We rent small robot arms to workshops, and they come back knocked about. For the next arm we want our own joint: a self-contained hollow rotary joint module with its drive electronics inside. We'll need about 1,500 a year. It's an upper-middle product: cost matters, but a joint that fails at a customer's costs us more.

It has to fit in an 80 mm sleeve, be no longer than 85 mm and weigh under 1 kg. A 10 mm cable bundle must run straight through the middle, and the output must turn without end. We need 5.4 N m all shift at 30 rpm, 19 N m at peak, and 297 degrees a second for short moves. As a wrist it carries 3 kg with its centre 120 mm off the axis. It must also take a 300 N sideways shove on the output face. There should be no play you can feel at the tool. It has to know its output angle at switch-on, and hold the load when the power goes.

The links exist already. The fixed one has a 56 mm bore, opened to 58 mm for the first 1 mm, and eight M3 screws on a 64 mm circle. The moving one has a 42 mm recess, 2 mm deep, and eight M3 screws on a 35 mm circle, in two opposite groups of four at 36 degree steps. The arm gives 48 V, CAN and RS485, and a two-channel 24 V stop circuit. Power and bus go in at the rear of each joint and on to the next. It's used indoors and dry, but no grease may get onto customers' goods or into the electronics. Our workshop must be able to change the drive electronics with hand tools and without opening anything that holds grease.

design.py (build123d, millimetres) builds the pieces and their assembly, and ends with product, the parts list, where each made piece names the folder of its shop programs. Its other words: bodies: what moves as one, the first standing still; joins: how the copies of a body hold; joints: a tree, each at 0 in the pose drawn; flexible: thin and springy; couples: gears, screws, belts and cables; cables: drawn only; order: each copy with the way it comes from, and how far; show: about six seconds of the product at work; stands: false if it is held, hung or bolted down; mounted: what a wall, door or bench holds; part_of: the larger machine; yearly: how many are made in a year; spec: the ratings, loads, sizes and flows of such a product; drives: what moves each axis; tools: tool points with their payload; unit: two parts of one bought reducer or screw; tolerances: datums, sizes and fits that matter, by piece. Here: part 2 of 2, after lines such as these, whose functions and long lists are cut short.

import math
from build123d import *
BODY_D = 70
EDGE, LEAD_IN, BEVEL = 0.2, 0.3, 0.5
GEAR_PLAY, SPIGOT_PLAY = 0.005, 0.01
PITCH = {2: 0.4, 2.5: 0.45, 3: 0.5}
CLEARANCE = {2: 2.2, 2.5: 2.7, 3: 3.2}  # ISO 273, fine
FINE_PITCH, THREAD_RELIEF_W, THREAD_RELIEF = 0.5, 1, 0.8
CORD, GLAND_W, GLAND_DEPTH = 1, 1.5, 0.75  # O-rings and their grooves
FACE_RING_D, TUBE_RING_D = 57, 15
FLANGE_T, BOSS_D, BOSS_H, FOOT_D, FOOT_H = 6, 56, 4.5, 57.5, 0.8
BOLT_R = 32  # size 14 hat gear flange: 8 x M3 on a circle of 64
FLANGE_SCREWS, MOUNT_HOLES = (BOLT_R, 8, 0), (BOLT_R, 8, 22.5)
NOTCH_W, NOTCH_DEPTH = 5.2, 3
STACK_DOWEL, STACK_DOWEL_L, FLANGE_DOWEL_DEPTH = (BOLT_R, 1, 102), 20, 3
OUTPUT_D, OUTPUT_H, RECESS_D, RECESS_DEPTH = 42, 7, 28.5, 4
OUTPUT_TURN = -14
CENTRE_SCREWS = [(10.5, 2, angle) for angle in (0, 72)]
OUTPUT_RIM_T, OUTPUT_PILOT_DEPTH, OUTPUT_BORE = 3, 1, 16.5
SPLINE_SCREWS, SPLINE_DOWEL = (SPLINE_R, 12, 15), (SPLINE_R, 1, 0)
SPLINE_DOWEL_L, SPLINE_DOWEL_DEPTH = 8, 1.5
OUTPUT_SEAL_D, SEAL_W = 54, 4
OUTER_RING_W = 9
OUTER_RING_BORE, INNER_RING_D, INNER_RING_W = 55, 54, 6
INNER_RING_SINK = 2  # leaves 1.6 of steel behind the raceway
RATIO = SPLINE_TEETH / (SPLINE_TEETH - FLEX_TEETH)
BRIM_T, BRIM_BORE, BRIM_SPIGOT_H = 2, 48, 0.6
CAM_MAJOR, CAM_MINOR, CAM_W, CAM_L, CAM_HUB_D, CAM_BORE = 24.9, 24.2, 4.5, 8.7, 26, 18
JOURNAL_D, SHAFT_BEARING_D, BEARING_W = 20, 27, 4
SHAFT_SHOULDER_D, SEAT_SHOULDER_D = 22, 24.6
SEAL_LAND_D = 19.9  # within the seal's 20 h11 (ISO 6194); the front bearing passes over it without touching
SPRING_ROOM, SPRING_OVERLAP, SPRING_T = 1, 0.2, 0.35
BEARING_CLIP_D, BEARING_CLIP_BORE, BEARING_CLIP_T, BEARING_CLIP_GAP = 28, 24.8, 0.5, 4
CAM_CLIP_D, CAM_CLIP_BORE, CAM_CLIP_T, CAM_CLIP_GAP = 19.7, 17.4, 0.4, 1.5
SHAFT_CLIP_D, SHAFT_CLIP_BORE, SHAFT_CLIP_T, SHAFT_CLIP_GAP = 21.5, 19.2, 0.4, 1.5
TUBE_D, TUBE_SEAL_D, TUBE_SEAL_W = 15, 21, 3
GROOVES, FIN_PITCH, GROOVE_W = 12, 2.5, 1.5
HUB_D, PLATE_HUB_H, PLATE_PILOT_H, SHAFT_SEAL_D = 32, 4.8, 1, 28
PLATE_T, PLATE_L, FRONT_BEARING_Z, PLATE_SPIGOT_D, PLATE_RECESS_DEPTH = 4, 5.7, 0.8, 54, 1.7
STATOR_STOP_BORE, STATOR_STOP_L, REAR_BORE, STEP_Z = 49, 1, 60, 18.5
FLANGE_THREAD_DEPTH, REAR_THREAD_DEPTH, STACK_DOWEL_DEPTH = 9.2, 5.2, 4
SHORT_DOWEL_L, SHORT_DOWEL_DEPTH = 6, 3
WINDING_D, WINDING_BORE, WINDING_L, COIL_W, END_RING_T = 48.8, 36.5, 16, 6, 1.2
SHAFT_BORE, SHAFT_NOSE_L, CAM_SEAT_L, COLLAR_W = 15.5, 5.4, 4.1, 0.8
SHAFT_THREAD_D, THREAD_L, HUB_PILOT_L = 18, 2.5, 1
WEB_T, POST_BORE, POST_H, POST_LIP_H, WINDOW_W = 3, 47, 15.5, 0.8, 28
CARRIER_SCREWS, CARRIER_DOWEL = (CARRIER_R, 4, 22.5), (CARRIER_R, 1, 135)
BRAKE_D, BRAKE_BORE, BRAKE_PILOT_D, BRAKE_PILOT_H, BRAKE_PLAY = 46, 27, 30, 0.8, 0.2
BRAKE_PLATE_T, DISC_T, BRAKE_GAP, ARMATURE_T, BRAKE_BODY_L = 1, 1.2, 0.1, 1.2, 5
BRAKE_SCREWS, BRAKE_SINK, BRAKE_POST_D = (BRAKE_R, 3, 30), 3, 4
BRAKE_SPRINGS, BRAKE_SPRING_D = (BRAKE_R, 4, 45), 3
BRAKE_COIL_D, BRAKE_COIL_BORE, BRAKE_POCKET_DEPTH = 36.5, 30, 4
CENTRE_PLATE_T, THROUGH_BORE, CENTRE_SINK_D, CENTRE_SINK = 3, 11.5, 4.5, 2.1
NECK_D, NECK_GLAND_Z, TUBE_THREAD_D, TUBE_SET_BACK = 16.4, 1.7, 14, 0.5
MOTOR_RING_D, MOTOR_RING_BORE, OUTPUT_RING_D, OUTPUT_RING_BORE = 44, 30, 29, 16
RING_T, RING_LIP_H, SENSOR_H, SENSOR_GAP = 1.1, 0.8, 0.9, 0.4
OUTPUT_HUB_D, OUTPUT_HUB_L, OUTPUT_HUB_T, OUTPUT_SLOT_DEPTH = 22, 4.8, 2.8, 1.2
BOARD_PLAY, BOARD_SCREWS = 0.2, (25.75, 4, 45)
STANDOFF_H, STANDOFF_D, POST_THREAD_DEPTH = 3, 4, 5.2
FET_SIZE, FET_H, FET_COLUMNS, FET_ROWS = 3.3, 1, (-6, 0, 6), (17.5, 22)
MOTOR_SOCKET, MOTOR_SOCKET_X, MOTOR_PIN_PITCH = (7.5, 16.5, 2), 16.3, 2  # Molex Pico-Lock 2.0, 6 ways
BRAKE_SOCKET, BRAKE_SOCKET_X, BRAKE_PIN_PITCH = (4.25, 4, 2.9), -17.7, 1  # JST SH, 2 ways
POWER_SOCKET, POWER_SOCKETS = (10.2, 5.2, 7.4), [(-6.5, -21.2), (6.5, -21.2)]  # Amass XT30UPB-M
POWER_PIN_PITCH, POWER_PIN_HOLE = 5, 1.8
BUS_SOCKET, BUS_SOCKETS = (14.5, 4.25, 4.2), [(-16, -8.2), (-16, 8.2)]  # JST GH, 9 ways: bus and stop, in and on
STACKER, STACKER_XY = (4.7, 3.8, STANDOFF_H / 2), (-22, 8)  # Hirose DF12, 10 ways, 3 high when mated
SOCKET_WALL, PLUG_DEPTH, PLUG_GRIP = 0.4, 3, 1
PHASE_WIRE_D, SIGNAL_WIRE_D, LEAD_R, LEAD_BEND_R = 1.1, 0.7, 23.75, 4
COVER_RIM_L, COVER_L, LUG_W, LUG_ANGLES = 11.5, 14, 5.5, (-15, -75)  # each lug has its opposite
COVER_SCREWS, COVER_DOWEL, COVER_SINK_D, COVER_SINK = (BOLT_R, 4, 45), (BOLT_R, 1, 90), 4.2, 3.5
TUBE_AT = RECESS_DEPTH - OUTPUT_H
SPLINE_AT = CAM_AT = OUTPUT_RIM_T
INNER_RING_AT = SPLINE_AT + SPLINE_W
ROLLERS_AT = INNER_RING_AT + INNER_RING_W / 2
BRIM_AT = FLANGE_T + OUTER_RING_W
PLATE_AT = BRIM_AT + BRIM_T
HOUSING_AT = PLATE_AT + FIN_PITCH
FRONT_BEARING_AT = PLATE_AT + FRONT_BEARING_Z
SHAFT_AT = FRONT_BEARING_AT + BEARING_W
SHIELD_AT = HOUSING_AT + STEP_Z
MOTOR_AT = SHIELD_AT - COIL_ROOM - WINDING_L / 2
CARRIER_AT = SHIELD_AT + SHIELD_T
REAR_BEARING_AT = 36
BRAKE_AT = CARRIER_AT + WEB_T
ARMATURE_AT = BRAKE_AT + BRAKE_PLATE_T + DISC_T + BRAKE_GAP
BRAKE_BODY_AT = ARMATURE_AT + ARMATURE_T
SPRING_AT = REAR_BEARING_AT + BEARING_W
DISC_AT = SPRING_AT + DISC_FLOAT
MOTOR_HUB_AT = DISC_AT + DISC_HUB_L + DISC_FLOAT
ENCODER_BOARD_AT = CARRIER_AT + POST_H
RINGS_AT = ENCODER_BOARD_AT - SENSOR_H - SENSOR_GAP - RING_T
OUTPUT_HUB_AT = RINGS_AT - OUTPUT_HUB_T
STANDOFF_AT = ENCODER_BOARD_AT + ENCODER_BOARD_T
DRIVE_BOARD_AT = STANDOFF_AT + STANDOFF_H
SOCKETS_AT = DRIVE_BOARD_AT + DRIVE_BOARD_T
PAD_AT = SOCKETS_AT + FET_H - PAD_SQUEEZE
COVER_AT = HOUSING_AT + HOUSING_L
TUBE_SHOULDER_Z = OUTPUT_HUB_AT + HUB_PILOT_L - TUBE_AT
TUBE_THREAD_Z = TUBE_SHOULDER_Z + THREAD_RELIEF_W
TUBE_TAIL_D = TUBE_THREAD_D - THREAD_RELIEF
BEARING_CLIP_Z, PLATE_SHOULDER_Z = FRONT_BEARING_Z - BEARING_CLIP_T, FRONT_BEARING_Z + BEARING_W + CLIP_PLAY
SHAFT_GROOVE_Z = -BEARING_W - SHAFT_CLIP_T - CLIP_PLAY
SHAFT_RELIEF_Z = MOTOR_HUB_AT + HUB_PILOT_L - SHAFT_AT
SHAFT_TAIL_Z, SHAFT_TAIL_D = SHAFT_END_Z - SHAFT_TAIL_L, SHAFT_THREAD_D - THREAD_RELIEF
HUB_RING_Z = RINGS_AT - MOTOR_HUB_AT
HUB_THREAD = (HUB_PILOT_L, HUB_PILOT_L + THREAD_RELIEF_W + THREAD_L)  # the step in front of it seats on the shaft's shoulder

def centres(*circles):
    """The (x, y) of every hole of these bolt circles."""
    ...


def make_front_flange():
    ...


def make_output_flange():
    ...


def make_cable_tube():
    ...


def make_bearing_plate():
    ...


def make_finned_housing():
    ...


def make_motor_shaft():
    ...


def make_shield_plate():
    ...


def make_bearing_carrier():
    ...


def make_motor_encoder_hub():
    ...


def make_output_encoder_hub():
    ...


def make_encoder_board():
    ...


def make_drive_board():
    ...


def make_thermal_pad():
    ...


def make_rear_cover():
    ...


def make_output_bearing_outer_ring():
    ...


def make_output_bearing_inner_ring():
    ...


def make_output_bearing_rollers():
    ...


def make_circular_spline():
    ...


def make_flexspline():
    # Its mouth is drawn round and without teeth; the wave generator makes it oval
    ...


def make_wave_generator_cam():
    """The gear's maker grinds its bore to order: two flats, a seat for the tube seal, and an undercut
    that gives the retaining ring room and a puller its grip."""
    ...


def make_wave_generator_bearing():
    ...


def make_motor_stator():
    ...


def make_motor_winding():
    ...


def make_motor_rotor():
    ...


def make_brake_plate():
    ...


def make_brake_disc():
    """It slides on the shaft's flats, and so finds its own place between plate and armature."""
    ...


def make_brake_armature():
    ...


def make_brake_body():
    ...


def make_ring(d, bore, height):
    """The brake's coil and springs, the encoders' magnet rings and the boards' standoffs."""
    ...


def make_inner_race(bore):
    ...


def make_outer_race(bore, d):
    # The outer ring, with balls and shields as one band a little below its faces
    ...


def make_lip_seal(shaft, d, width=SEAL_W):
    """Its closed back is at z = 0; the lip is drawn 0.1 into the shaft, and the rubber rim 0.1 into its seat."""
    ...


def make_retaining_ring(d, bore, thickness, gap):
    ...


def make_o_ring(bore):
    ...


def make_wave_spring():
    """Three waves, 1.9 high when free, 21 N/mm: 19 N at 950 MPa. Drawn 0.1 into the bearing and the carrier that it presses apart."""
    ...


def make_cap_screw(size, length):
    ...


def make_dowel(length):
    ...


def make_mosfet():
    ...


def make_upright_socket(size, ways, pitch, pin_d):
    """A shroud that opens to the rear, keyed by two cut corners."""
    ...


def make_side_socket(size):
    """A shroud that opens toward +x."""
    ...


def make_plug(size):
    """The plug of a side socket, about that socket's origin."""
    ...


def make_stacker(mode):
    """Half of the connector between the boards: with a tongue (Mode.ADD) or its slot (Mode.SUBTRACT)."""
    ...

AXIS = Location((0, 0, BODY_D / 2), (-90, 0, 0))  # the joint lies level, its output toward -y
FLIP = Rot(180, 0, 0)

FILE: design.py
def at(station, x=0, y=0, turn=0):
    return AXIS * Pos(x, y, station) * Rot(0, 0, turn)


def around(station, *circles, turn=0):
    return [at(station, turn=turn) * place for circle in circles for place in PolarLocations(*circle)]


def copies(name, count):
    return [f"{name}-{k + 1}" for k in range(count)]


def thread(d, pitch, start, end, male=False, xy=(0, 0)):
    return {"male": male, "d": d, "pitch": pitch, "from": [*xy, start], "to": [*xy, end]}


def fit(d, z, size, **words):
    """The tolerance of a turned diameter."""
    return {"at": [0, 0, z], "d": d, "size": size, **words}


def shoulder(d, bore, z, place=0.03):
    """The tolerance of a ring face's place along the axis."""
    return {"at": [0, (d + bore) / 4, z], "place": place}


def lead(d, colour, start, heading, socket, socket_x):
    """A lead that rises through the notches and bends inward into its plug."""
    x, y, station = start
    side = math.copysign(1, x)
    plug_x, plug_at = socket_x + side * (socket[0] / 2 + PLUG_GRIP), SOCKETS_AT + socket[2] / 2
    rise_x = plug_x + side * LEAD_BEND_R
    way = [(start, heading), ((rise_x, y, RINGS_AT), (0, 0, 1)), ((rise_x, y, plug_at - LEAD_BEND_R), (0, 0, 1)),
           ((plug_x, y, plug_at), (-side, 0, 0))]
    through = [["frame", list((AXIS * Pos(point)).position), [u, w, -v]] for point, (u, v, w) in way]
    return {"d": d, "finish": f"{colour} plastic", "through": through}


def motor_lead(pin, d, colour):
    y = (pin - 3.5) * MOTOR_PIN_PITCH
    return lead(d, colour, (math.sqrt(LEAD_R**2 - y**2), y, MOTOR_AT + WINDING_L / 2), (0, 0, 1), MOTOR_SOCKET, MOTOR_SOCKET_X)


def brake_lead(pin, colour):
    start = (-BRAKE_D / 2, (1.5 - pin) * BRAKE_PIN_PITCH, BRAKE_BODY_AT + BRAKE_BODY_L / 2)
    return lead(SIGNAL_WIRE_D, colour, start, (-1, 0, 1), BRAKE_SOCKET, BRAKE_SOCKET_X)


if __name__ == "__main__":
    flange_screw, carrier_screw = (make_cap_screw(2.5, length) for length in (25, 8))
    centre_screw, spline_screw, brake_screw, board_screw, cover_screw = (make_cap_screw(2, length) for length in (3, 12, 8, 10, 12))
    shaft_inner, shaft_outer = make_inner_race(JOURNAL_D), make_outer_race(JOURNAL_D, SHAFT_BEARING_D)
    cam_clip = make_retaining_ring(CAM_CLIP_D, CAM_CLIP_BORE, CAM_CLIP_T, CAM_CLIP_GAP)
    bearing_clip = make_retaining_ring(BEARING_CLIP_D, BEARING_CLIP_BORE, BEARING_CLIP_T, BEARING_CLIP_GAP)
    shaft_clip = make_retaining_ring(SHAFT_CLIP_D, SHAFT_CLIP_BORE, SHAFT_CLIP_T, SHAFT_CLIP_GAP)
    face_ring, short_dowel = make_o_ring(FACE_RING_D), make_dowel(SHORT_DOWEL_L)
    standoff, mosfet = make_ring(STANDOFF_D, CLEARANCE[2], STANDOFF_H), make_mosfet()
    brake_spring = make_ring(BRAKE_SPRING_D, BRAKE_SPRING_D - 1, BRAKE_POCKET_DEPTH)
    power_socket, bus_socket = make_upright_socket(POWER_SOCKET, 2, POWER_PIN_PITCH, 2), make_upright_socket(BUS_SOCKET, 9, 1.25, 0.4)
    face_rings_at = (FLANGE_T + GLAND_DEPTH / 2, BRIM_AT - GLAND_DEPTH / 2, PLATE_AT + GLAND_DEPTH / 2)

    assembly = Compound(children=[
        at(0) * make_front_flange(),  # Front flange-1
        at(-BOSS_H) * make_lip_seal(OUTPUT_D, OUTPUT_SEAL_D),  # Output seal-1
        *[place * FLIP * flange_screw for place in around(NOTCH_DEPTH, FLANGE_SCREWS)],  # Flange screw
        at(FLANGE_T) * make_output_bearing_outer_ring(),  # Output bearing outer ring-1
        at(ROLLERS_AT) * make_output_bearing_rollers(),  # Output bearing rollers-1
        at(INNER_RING_AT, turn=OUTPUT_TURN) * make_output_bearing_inner_ring(),  # Output bearing inner ring-1
        at(0, turn=OUTPUT_TURN) * make_output_flange(),  # Output flange-1
        at(SPLINE_AT, turn=OUTPUT_TURN) * make_circular_spline(),  # Circular spline-1
        *[place * spline_screw for place in around(INNER_RING_AT + INNER_RING_W - INNER_RING_SINK, SPLINE_SCREWS, turn=OUTPUT_TURN)],  # Spline screw
        around(SPLINE_AT - SPLINE_DOWEL_DEPTH, SPLINE_DOWEL, turn=OUTPUT_TURN)[0] * make_dowel(SPLINE_DOWEL_L),  # Spline dowel-1
        at(TUBE_AT, turn=OUTPUT_TURN) * make_cable_tube(),  # Cable tube-1
        at(TUBE_AT + NECK_GLAND_Z + GLAND_W / 2) * make_o_ring(TUBE_RING_D),  # Neck O-ring-1
        *[place * FLIP * centre_screw for place in around(TUBE_AT - CENTRE_PLATE_T + CENTRE_SINK, *CENTRE_SCREWS, turn=OUTPUT_TURN)],  # Centre screw
        at(BRIM_AT) * make_flexspline(),  # Flexspline-1
        *[at(station) * face_ring for station in face_rings_at],  # Face O-ring
        at(CAM_AT) * make_wave_generator_cam(),  # Wave generator cam-1
        at(CAM_AT) * make_wave_generator_bearing(),  # Wave generator bearing-1
        at(CAM_AT + CAM_L - CAM_SEAT_L - CAM_CLIP_T) * cam_clip,  # Cam retaining ring-1
        at(CAM_AT + TUBE_SEAL_W) * FLIP * make_lip_seal(TUBE_D, TUBE_SEAL_D, TUBE_SEAL_W),  # Tube seal-1
        at(PLATE_AT) * make_bearing_plate(),  # Bearing plate-1
        at(PLATE_AT + BEARING_CLIP_Z) * bearing_clip,  # Bearing retaining ring-1
        at(FRONT_BEARING_AT - SHAFT_CLIP_T) * shaft_clip,  # Shaft retaining ring-1
        at(PLATE_AT - PLATE_HUB_H + SEAL_W) * FLIP * make_lip_seal(SEAL_LAND_D, SHAFT_SEAL_D),  # Shaft seal-1
        at(HOUSING_AT) * make_finned_housing(),  # Finned housing-1
        around(HOUSING_AT + STACK_DOWEL_DEPTH - STACK_DOWEL_L, STACK_DOWEL)[0] * make_dowel(STACK_DOWEL_L),  # Stack dowel-1
        around(SHIELD_AT - SHORT_DOWEL_DEPTH, CARRIER_DOWEL)[0] * short_dowel,  # Short dowel-1
        around(COVER_AT - SHORT_DOWEL_DEPTH, COVER_DOWEL)[0] * short_dowel,  # Short dowel-2
        at(MOTOR_AT) * make_motor_stator(),  # Motor stator-1
        at(MOTOR_AT) * make_motor_winding(),  # Motor winding-1
        at(MOTOR_AT) * make_motor_rotor(),  # Motor rotor-1
        at(SHAFT_AT) * make_motor_shaft(),  # Motor shaft-1
        *[at(station) * shaft_inner for station in (FRONT_BEARING_AT, REAR_BEARING_AT)],  # Shaft bearing inner ring
        *[at(station) * shaft_outer for station in (FRONT_BEARING_AT, REAR_BEARING_AT)],  # Shaft bearing outer ring
        at(SPRING_AT + SPRING_ROOM / 2) * make_wave_spring(),  # Wave spring-1
        at(SHIELD_AT) * make_shield_plate(),  # Shield plate-1
        at(CARRIER_AT) * make_bearing_carrier(),  # Bearing carrier-1
        *[place * carrier_screw for place in around(BRAKE_AT, CARRIER_SCREWS)],  # Carrier screw
        at(BRAKE_AT) * make_brake_plate(),  # Brake plate-1
        at(DISC_AT) * make_brake_disc(),  # Brake disc-1
        at(ARMATURE_AT) * make_brake_armature(),  # Brake armature-1
        at(BRAKE_BODY_AT) * make_brake_body(),  # Brake body-1
        at(BRAKE_BODY_AT) * make_ring(BRAKE_COIL_D, BRAKE_COIL_BORE, BRAKE_POCKET_DEPTH),  # Brake coil-1
        *[place * brake_spring for place in around(BRAKE_BODY_AT, BRAKE_SPRINGS)],  # Brake spring
        *[place * brake_screw for place in around(BRAKE_BODY_AT + BRAKE_BODY_L - BRAKE_SINK, BRAKE_SCREWS)],  # Brake screw
        at(MOTOR_HUB_AT) * make_motor_encoder_hub(),  # Motor encoder hub-1
        at(RINGS_AT) * make_ring(MOTOR_RING_D, MOTOR_RING_BORE, RING_T),  # Motor encoder ring-1
        at(OUTPUT_HUB_AT) * make_output_encoder_hub(),  # Output encoder hub-1
        at(RINGS_AT) * make_ring(OUTPUT_RING_D, OUTPUT_RING_BORE, RING_T),  # Output encoder ring-1
        at(ENCODER_BOARD_AT) * make_encoder_board(),  # Encoder board-1
        at(STANDOFF_AT, *STACKER_XY) * make_stacker(Mode.ADD),  # Stacking header-1
        *[place * standoff for place in around(STANDOFF_AT, BOARD_SCREWS)],  # Standoff
        at(DRIVE_BOARD_AT) * make_drive_board(),  # Drive board-1
        at(DRIVE_BOARD_AT, *STACKER_XY) * FLIP * make_stacker(Mode.SUBTRACT),  # Stacking socket-1
        *[place * board_screw for place in around(SOCKETS_AT, BOARD_SCREWS)],  # Board screw
        *[at(SOCKETS_AT, x, y) * mosfet for x in FET_COLUMNS for y in FET_ROWS],  # MOSFET
        *[at(SOCKETS_AT, x, y) * power_socket for x, y in POWER_SOCKETS],  # Power socket
        *[at(SOCKETS_AT, x, y) * bus_socket for x, y in BUS_SOCKETS],  # Bus socket
        at(SOCKETS_AT, MOTOR_SOCKET_X) * make_side_socket(MOTOR_SOCKET),  # Phase socket-1
        at(SOCKETS_AT, MOTOR_SOCKET_X) * make_plug(MOTOR_SOCKET),  # Phase plug-1
        at(SOCKETS_AT, BRAKE_SOCKET_X, turn=180) * make_side_socket(BRAKE_SOCKET),  # Brake socket-1
        at(SOCKETS_AT, BRAKE_SOCKET_X, turn=180) * make_plug(BRAKE_SOCKET),  # Brake plug-1
        at(PAD_AT, 0, sum(FET_ROWS) / 2) * make_thermal_pad(),  # Thermal pad-1
        at(COVER_AT) * make_rear_cover(),  # Rear cover-1
        *[place * cover_screw for place in around(COVER_AT + COVER_RIM_L - COVER_SINK, COVER_SCREWS)],  # Cover screw
    ])


# ================================================================ product
GEAR = "strain wave reducer set, flat hat type, size 14, 200 and 202 teeth, 5.4 N m rated, 19 N m peak"
ROLLER_BEARING = "crossed roller bearing 38 x 70 x 9 with bolt holes, matched to the gear by its maker, 35 N m tilting"
MOTOR = "frameless torque motor 50 x 16, 48 V 157 W, 0.3 N m, 5000 rpm, vacuum potted, with thermistor"
BRAKE = "spring-applied brake 46 x 8.5, 48 V 4 W, 0.3 N m"
SHAFT_BEARING = "ball bearing 6704-ZZ, 20 x 27 x 4"
AL_6061, AL_7075, ALLOY_STEEL = "aluminium 6061-T6", "aluminium 7075-T6", "alloy steel 42CrMo4"
ANODISED, BLACKENED = "black anodised", "blackened steel"
FRONT, REAR = [0, -1, 0], [0, 1, 0]


def put(names, way, travel):
    return {"put": names, "from": way, "travel": travel}


product = {
    "name": "Hollow rotary joint module, 70 mm",
    "yearly": 1500,
    "pieces": {
        "Front flange": {"folder": "front_flange", "material": AL_6061, "finish": ANODISED},
        "Output flange": {"folder": "output_flange", "material": ALLOY_STEEL, "finish": BLACKENED},
        "Cable tube": {"folder": "cable_tube", "material": AL_7075, "finish": ANODISED,
                       "threads": [thread(TUBE_THREAD_D, FINE_PITCH, TUBE_THREAD_Z, TUBE_THREAD_Z + THREAD_L, male=True)]},
        "Bearing plate": {"folder": "bearing_plate", "material": AL_6061, "finish": ANODISED},
        "Finned housing": {"folder": "finned_housing", "material": AL_6061, "finish": ANODISED},
        "Motor shaft": {"folder": "motor_shaft", "material": ALLOY_STEEL, "finish": "steel",
                        "threads": [thread(SHAFT_THREAD_D, FINE_PITCH, SHAFT_TAIL_Z - THREAD_L, SHAFT_TAIL_Z, male=True)]},
        "Shield plate": {"folder": "shield_plate", "material": "steel DC01", "finish": "zinc steel"},
        "Bearing carrier": {"folder": "bearing_carrier", "material": AL_6061, "finish": "aluminium"},
        "Motor encoder hub": {"folder": "motor_encoder_hub", "material": AL_7075, "finish": "aluminium",
                              "threads": [thread(SHAFT_THREAD_D, FINE_PITCH, *HUB_THREAD)]},
        "Output encoder hub": {"folder": "output_encoder_hub", "material": AL_7075, "finish": "aluminium",
                               "threads": [thread(TUBE_THREAD_D, FINE_PITCH, HUB_PILOT_L, OUTPUT_HUB_L)]},
        "Encoder board": {"folder": "encoder_board", "material": "FR4", "finish": "green plastic"},
        "Drive board": {"folder": "drive_board", "material": "FR4", "finish": "green plastic"},
        "Thermal pad": {"folder": "thermal_pad", "material": "silicone", "finish": "#7fa8d0 plastic"},
        "Rear cover": {"folder": "rear_cover", "material": AL_6061, "finish": ANODISED},

        "Output bearing outer ring": {"bought": ROLLER_BEARING, "material": "steel", "finish": BLACKENED, "grams": 92,
                                      "threads": [thread(3, PITCH[3], 0, OUTER_RING_W, xy=xy) for xy in centres(MOUNT_HOLES)]},
        "Output bearing inner ring": {"bought": ROLLER_BEARING, "material": "steel", "finish": "steel", "grams": 46},
        "Output bearing rollers": {"bought": ROLLER_BEARING, "material": "steel", "finish": "chrome", "grams": 4},
        "Circular spline": {"bought": GEAR, "material": "steel", "finish": "steel", "grams": 36},
        "Flexspline": {"bought": GEAR, "material": "steel", "finish": BLACKENED, "grams": 39},
        "Wave generator cam": {"bought": GEAR, "material": "steel", "finish": "steel", "grams": 13},
        "Wave generator bearing": {"bought": GEAR, "material": "steel", "finish": "chrome", "grams": 10},
        "Motor stator": {"bought": MOTOR, "material": "steel", "finish": "steel", "grams": 39},
        "Motor winding": {"bought": MOTOR, "material": "copper", "finish": "copper", "grams": 28},
        "Motor rotor": {"bought": MOTOR, "material": "steel", "finish": "nickel", "grams": 18},
        "Brake plate": {"bought": BRAKE, "material": "steel", "finish": "zinc steel", "grams": 8},
        "Brake disc": {"bought": BRAKE, "material": "steel", "finish": "#5a4632 plastic", "grams": 5},
        "Brake armature": {"bought": BRAKE, "material": "steel", "finish": "steel", "grams": 10},
        "Brake body": {"bought": BRAKE, "material": "steel", "finish": "zinc steel", "grams": 30},
        "Brake coil": {"bought": BRAKE, "material": "copper", "finish": "copper", "grams": 8},
        "Brake spring": {"bought": BRAKE, "material": "spring steel", "finish": "steel", "grams": 0.1},
        "Shaft bearing inner ring": {"bought": SHAFT_BEARING, "material": "steel", "finish": "steel", "grams": 2.3},
        "Shaft bearing outer ring": {"bought": SHAFT_BEARING, "material": "steel", "finish": "steel", "grams": 3.6},
        "Bearing retaining ring": {"bought": "light retaining ring for a 27 mm bore, 1.6 x 0.5", "material": "spring steel",
                                   "finish": "steel", "grams": 0.5, "flexible": True},
        "Cam retaining ring": {"bought": "light retaining ring for an 18 mm shaft, 1.15 x 0.4", "material": "spring steel",
                               "finish": "steel", "grams": 0.2, "flexible": True},
        "Shaft retaining ring": {"bought": "light retaining ring for a 20 mm shaft, 1.15 x 0.4", "material": "spring steel",
                                 "finish": "steel", "grams": 0.2, "flexible": True},
        "Wave spring": {"bought": "wave spring washer for a 27 mm bearing bore, 0.35 thick, 1.9 free, 19 N at 1.0",
                        "material": "spring steel", "finish": "steel", "grams": 0.25, "flexible": True},
        "Motor encoder ring": {"bought": "nonius magnet ring 30 x 44 x 1.1 on a steel back, 32 and 31 pole pairs, 2.0 mm poles",
                               "material": "ferrite", "finish": "#3a302c plastic", "grams": 5},
        "Output encoder ring": {"bought": "nonius magnet ring 16 x 29 x 1.1 on a steel back, 32 and 31 pole pairs, 1.28 mm poles",
                                "material": "ferrite", "finish": "#3a302c plastic", "grams": 2.8},
        "Output seal": {"bought": "rotary lip seal 42 x 54 x 4 NBR", "material": "rubber NBR", "finish": "black rubber", "grams": 5},
        "Shaft seal": {"bought": "rotary lip seal 20 x 28 x 4 FKM", "material": "rubber FKM", "finish": "brown rubber", "grams": 2},
        "Tube seal": {"bought": "rotary lip seal 15 x 21 x 3 FKM", "material": "rubber FKM", "finish": "brown rubber", "grams": 1},
        "Face O-ring": {"bought": "ORING 57x1", "material": "rubber NBR"},
        "Neck O-ring": {"bought": "ORING 15x1", "material": "rubber NBR"},
        # All screws are fitted with medium thread locker. Flange screws clamp with 1.5 kN each
        # and spline screws (12.9) with 1.45 kN: at a friction of 0.15 both faces hold three times the peak torque.
        "Flange screw": {"bought": "ISO4762 M2.5x25", "finish": "nickel"},
        "Spline screw": {"bought": "ISO4762 M2x12", "finish": BLACKENED},
        "Carrier screw": {"bought": "ISO4762 M2.5x8", "finish": BLACKENED},
        "Centre screw": {"bought": "ISO4762 M2x3", "finish": BLACKENED},
        "Brake screw": {"bought": "ISO4762 M2x8", "finish": BLACKENED},
        "Board screw": {"bought": "ISO4762 M2x10", "finish": "nickel"},
        "Cover screw": {"bought": "ISO4762 M2x12", "finish": BLACKENED},
        "Stack dowel": {"bought": "ISO2338 2x20"},
        "Spline dowel": {"bought": "ISO2338 2x8"},
        "Short dowel": {"bought": "ISO2338 2x6"},
        "Standoff": {"bought": "surface-mount spacer 2.2 x 4 x 3, tinned", "material": "brass", "finish": "nickel", "grams": 0.2},
        "MOSFET": {"bought": "MOSFET CSD19537Q3, 100 V, 0.3 W", "finish": "black plastic", "grams": 0.1},
        "Power socket": {"bought": "connector Amass XT30UPB-M, 15 A", "finish": "yellow plastic", "grams": 1},
        "Bus socket": {"bought": "connector JST BM09B-GHS-TBT", "finish": "white plastic", "grams": 0.3},
        "Phase socket": {"bought": "connector Molex Pico-Lock 2.0, 6 ways, 6.5 A", "finish": "black plastic", "grams": 0.3},
        "Phase plug": {"bought": "connector Molex Pico-Lock 2.0, 6 ways, 6.5 A", "finish": "black plastic", "grams": 0.2},
        "Brake socket": {"bought": "connector JST SH, 2 ways, 1 A", "finish": "white plastic", "grams": 0.1},
        "Brake plug": {"bought": "connector JST SH, 2 ways, 1 A", "finish": "white plastic", "grams": 0.1},
        "Stacking header": {"bought": "connector Hirose DF12E(3.0)-10DP header, 3 high when mated", "finish": "white plastic", "grams": 0.1},
        "Stacking socket": {"bought": "connector Hirose DF12C(3.0)-10DS receptacle", "finish": "white plastic", "grams": 0.1},
    },
    # The cable tube stands free of the rotor, on its pilot in the output flange: 10 N of cable pull move its ring 0.006.
    "bodies": {
        "frame": ["Finned housing-1"],
        "output": ["Output flange-1", "Circular spline-1", "Output bearing inner ring-1", "Spline dowel-1", "Cable tube-1",
                   "Neck O-ring-1", "Output encoder hub-1", "Output encoder ring-1", *copies("Spline screw", SPLINE_SCREWS[1]),
                   *copies("Centre screw", 4)],
        "rotor": ["Motor shaft-1", "Motor rotor-1", "Wave generator cam-1", "Wave generator bearing-1", "Brake disc-1",
                  "Motor encoder hub-1", "Motor encoder ring-1", "Cam retaining ring-1", "Shaft retaining ring-1", "Tube seal-1",
                  *copies("Shaft bearing inner ring", 2)],
    },
    "joins": [
        ["Motor stator-1", "Finned housing-1", "glue"],
        ["Motor rotor-1", "Motor shaft-1", "glue"],
        # The cam and both rings of the front bearing each stand between a shoulder and a retaining ring,
        # which take the gear's 27 N of thrust either way.
        ["Wave generator cam-1", "Motor shaft-1", "press"],
        ["Cam retaining ring-1", "Motor shaft-1", "snap"],
        ["Shaft retaining ring-1", "Motor shaft-1", "snap"],
        ["Bearing retaining ring-1", "Bearing plate-1", "snap"],
        ["Tube seal-1", "Wave generator cam-1", "press"],
        ["Motor encoder ring-1", "Motor encoder hub-1", "glue"],
        ["Output encoder ring-1", "Output encoder hub-1", "glue"],
        # Both hubs are screwed against a shoulder with 1.5 N m and weak thread locker, and come off with key and pin spanner.
        ["Motor encoder hub-1", "Motor shaft-1", "glue"],
        ["Output encoder hub-1", "Cable tube-1", "glue"],
        ["Thermal pad-1", "Rear cover-1", "glue"],  # it clings by its own tack until the cover squeezes it
        ["Output seal-1", "Front flange-1", "press"],
        ["Shaft seal-1", "Bearing plate-1", "press"],
        # The dowels are m6 in H7, a light drive fit; each only clocks its pieces and is shut in at both ends
        ["Spline dowel-1", "Output flange-1", "press"],
        *[[dowel, "Finned housing-1", "press"] for dowel in ["Stack dowel-1", *copies("Short dowel", 2)]],
        *[[ring, "Motor shaft-1", "press"] for ring in copies("Shaft bearing inner ring", 2)],
        *[[part, "Encoder board-1", "solder"] for part in ["Stacking header-1", *copies("Standoff", 4)]],
        *[[part, "Drive board-1", "solder"] for part in [
            *copies("MOSFET", 6), *copies("Power socket", 2), *copies("Bus socket", 2),
            "Phase socket-1", "Brake socket-1", "Stacking socket-1"]],
    ],
    # The diameters centre the wave generator; the shoulders set the encoders' gaps and the shaft's end play.
    "tolerances": {
        "Bearing plate": {
            "datums": [[0, (PLATE_SPIGOT_D + REAR_BORE) / 4, FIN_PITCH], [0, (BRIM_BORE - GEAR_PLAY) / 2, -LEAD_IN],
                       [BOLT_R + CLEARANCE[2.5] / 2, 0, FIN_PITCH / 2]],
            "features": [fit(BRIM_BORE - GEAR_PLAY, -LEAD_IN, "js6"),
                         fit(SHAFT_BEARING_D + GEAR_PLAY, PLATE_T, "JS6", position=0.015),
                         fit(PLATE_SPIGOT_D - SPIGOT_PLAY, FIN_PITCH + BEVEL, "js6", position=0.025),
                         shoulder(SHAFT_BEARING_D, SEAT_SHOULDER_D, PLATE_SHOULDER_Z),
                         shoulder(BEARING_CLIP_D, SHAFT_BEARING_D, BEARING_CLIP_Z)]},
        "Finned housing": {"features": [fit(REAR_BORE, STEP_Z + WEB_T, "H6"),
                                        fit(PLATE_SPIGOT_D, PLATE_RECESS_DEPTH / 2, "H6", position=0.025)]},
        "Bearing carrier": {"features": [fit(REAR_BORE - SPIGOT_PLAY, WEB_T / 2, "js6"),
                                         fit(SHAFT_BEARING_D + SPIGOT_PLAY, 0, "JS6", position=0.015)]},
        "Motor shaft": {"features": [shoulder(SEAL_LAND_D, SHAFT_CLIP_BORE, SHAFT_GROOVE_Z), shoulder(SHAFT_SHOULDER_D, JOURNAL_D, 0),
                                     shoulder(JOURNAL_D, SHAFT_TAIL_D, SHAFT_RELIEF_Z)]},
        "Motor encoder hub": {"features": [shoulder(JOURNAL_D, SHAFT_THREAD_D, HUB_PILOT_L),
                                           shoulder(MOTOR_RING_D, MOTOR_RING_BORE, HUB_RING_Z)]},
        "Output flange": {"features": [shoulder(RECESS_D, OUTPUT_BORE, TUBE_AT, 0.05)]},
        "Cable tube": {"features": [shoulder(TUBE_D, TUBE_TAIL_D, TUBE_SHOULDER_Z, 0.05)]},
        "Output encoder hub": {"features": [shoulder(TUBE_D, TUBE_THREAD_D, HUB_PILOT_L),
                                            shoulder(OUTPUT_HUB_D, OUTPUT_RING_BORE, OUTPUT_HUB_T)]},
    },
    # Both turn without end; the arm's cables and its controller set the limits.
    "joints": [
        {"name": "output", "type": "hinge", "on": "frame", "moves": "output", "at": [0, ROLLERS_AT, BODY_D / 2], "axis": REAR},
        {"name": "rotor", "type": "hinge", "on": "frame", "moves": "rotor", "at": [0, MOTOR_AT, BODY_D / 2], "axis": REAR},
    ],
    # The wave generator drives the circular spline through the teeth of the fixed flexspline between them
    "couples": [{"follows": "rotor", "drive": "output", "ratio": RATIO, "between": ["Wave generator bearing-1", "Circular spline-1"], "unit": True}],
    # The gear sets the ratings. The drive limits the motor to 5.4 A crest, 3.8 A rms, and the two fast seals drag 0.02 N m:
    # (0.081 N m/A x 3.8 A - 0.02) x 101 x an efficiency of 0.66 = 19 N m. 5000 rpm / 101 = 297 degrees a second, for short moves.
    # Rated torque at the rated 30 rpm loses 19 W (gear 9, seals 6, brake 1, motor and boards 3): 40 K when bolted to a link.
    "drives": [{"joint": "output", "by": ["Motor stator-1", "Motor rotor-1"], "rated": 5.4, "peak": 19, "speed": 297, "brake": True}],
    # As a wrist: 3 kg at 120 from the axis ask 3.5 N m of the rated 5.4.
    "tools": [{"on": "Output flange-1", "at": [0, -OUTPUT_H, BODY_D / 2], "payload_kg": 3}],
    # Rails:  48 V, 4 A peak, from the arm through Power socket-1 (XT30, 15 A) and on through Power socket-2;
    #         the arm's supply has the fuse and soft start and takes back the braking energy;
    #         a suppressor holds surges under 83 V, and all that hangs on the rail is rated 100 V
    #         48 V switched by stop channel 2, 0.12 A: gate driver and brake coil
    #         5 V, 0.4 A, from the drive board's step-down converter: encoders and the 3.3 V regulator
    #         3.3 V, 0.2 A, from its regulator: controller, transceivers, current amplifiers
    # Motor:  gate driver and six MOSFETs; three phase leads to Phase plug-1 (6.5 A a way, 5.4 A peak)
    # Winding thermistor: the controller's converter; two thin leads in the same plug
    # Brake:  a switch at each end and a freewheel diode; lifted with 48 V, 0.08 A, held at half that (1 W); two leads to Brake plug-1
    # Encoders: two sensors on the encoder board; SPI and 5 V through the stacking connector
    # Stop:   the arm's stop button opens two 24 V channels, which run from joint to joint through the bus sockets.
    #         Channel 1 disables the gate driver and opens the brake's low side; channel 2 takes the supply from both.
    #         Each stays off until the controller arms it again, and the controller reads back each input and switch.
    # Bus:    CAN and RS485, in at Bus socket-1 and on at Bus socket-2, where the last joint takes a terminating plug
    "cables": [
        motor_lead(4, PHASE_WIRE_D, "red"), motor_lead(5, PHASE_WIRE_D, "yellow"), motor_lead(6, PHASE_WIRE_D, "blue"),
        motor_lead(1, SIGNAL_WIRE_D, "white"), motor_lead(2, SIGNAL_WIRE_D, "white"),
        brake_lead(1, "red"), brake_lead(2, "black"),
    ],
    "order": [
        {"put": ["Finned housing-1"]},
        put(["Motor stator-1", "Motor winding-1"], REAR, 40),
        put(["Stack dowel-1"], FRONT, 10),
        put(copies("Short dowel", 2), REAR, 25),
        {"group": "shaft", "steps": [
            {"put": ["Motor shaft-1"]},
            put(["Motor rotor-1"], FRONT, 35),
            put(["Shaft bearing inner ring-2", "Shaft bearing outer ring-2"], REAR, 20)]},
        {"group": "plate", "steps": [
            {"put": ["Bearing plate-1"]},
            put(["Shaft bearing inner ring-1", "Shaft bearing outer ring-1"], FRONT, 15),
            put(["Bearing retaining ring-1"], FRONT, 10),
            put(["@shaft"], REAR, 25),  # a sleeve backs the bearing's inner ring
            put(["Shaft retaining ring-1"], FRONT, 15),  # over a thin sleeve that guards the seal land
            put(["Shaft seal-1"], FRONT, 15)]},
        put(["@plate"], FRONT, 50),

        put(["Shield plate-1", "Wave spring-1"], REAR, 25),
        put(["Bearing carrier-1"], REAR, 25),
        put(copies("Carrier screw", 4), REAR, 30),
        put(["Face O-ring-3"], FRONT, 20),
        put(["Flexspline-1"], FRONT, 20),
        put(["Wave generator cam-1", "Wave generator bearing-1"], FRONT, 15),  # through the flexspline's mouth, the shaft on its tail
        put(["Cam retaining ring-1"], FRONT, 10),
        put(["Tube seal-1"], FRONT, 10),
        {"group": "front", "steps": [{"put": ["Front flange-1"]}, put(["Output seal-1"], FRONT, 10)]},
        {"group": "gear", "steps": [
            {"put": ["Output flange-1"]},
            put(["Spline dowel-1"], REAR, 10),
            put(["Circular spline-1"], REAR, 15),
            put(["Output bearing inner ring-1", "Output bearing rollers-1", "Output bearing outer ring-1"], REAR, 15),
            put(copies("Spline screw", SPLINE_SCREWS[1]), REAR, 20),
            put(["Face O-ring-2"], REAR, 10)]},
        put(["@gear"], FRONT, 25),  # greased, while the shaft is turned slowly
        put(["Face O-ring-1"], FRONT, 20),
        put(["@front"], FRONT, 20),
        put(copies("Flange screw", 8), FRONT, 40),
        put(["Brake plate-1", "Brake disc-1", "Brake armature-1", "Brake body-1", "Brake coil-1", *copies("Brake spring", 4)], REAR, 25),
        put(copies("Brake screw", 3), REAR, 25),
        {"group": "motor encoder", "steps": [{"put": ["Motor encoder hub-1"]}, put(["Motor encoder ring-1"], REAR, 10)]},
        put(["@motor encoder"], REAR, 20),
        {"group": "tube", "steps": [{"put": ["Cable tube-1"]}, put(["Neck O-ring-1"], REAR, 75)]},
        put(["@tube"], FRONT, 80),
        put(copies("Centre screw", 4), FRONT, 15),
        {"group": "output encoder", "steps": [{"put": ["Output encoder hub-1"]}, put(["Output encoder ring-1"], REAR, 10)]},
        put(["@output encoder"], REAR, 20),
        {"group": "sensors", "steps": [{"put": ["Encoder board-1"]}, put(["Stacking header-1", *copies("Standoff", 4)], REAR, 10)]},
        put(["@sensors"], REAR, 20),
        {"group": "drive", "steps": [
            {"put": ["Drive board-1"]},
            put(["Stacking socket-1"], FRONT, 15),
            put([*copies("MOSFET", 6), *copies("Power socket", 2), *copies("Bus socket", 2),
                 "Phase socket-1", "Brake socket-1"], REAR, 10)]},
        put(["@drive"], REAR, 20),
        put(copies("Board screw", 4), REAR, 15),
        put(["Phase plug-1"], [1, 0, 0], 20),
        put(["Brake plug-1"], [-1, 0, 0], 20),
        {"group": "cover", "steps": [{"put": ["Rear cover-1"]}, put(["Thermal pad-1"], FRONT, 15)]},
        put(["@cover"], REAR, 20),
        put(copies("Cover screw", 4), REAR, 25),
    ],
    "show": [
        {"move": {"output": 90}, "seconds": 1},
        {"move": {"output": -90}, "seconds": 1.5},
        {"move": {"output": 360}, "seconds": 3.5},
    ],
    "spec": {
        "size": [BODY_D, OUTPUT_H + COVER_AT + COVER_L, BODY_D],
        "grams": 850,
        "volts": 48,
        "watts": 157,
        "mates": [["Front flange-1", "PCD 64"], ["Output flange-1", "PCD 35"]],
        "loads": [{"joint": "output", "newton_metres": 19},
                  {"on": "Output flange-1", "newtons": 300, "way": [0, 0, -1], "at": [0, -OUTPUT_H, BODY_D / 2]}],
    },
    "stands": False,
    "mounted": ["Front flange-1"],  # the link's eight M3 screws pass through it into the bearing's outer ring
    "part_of": "robot arm",
}
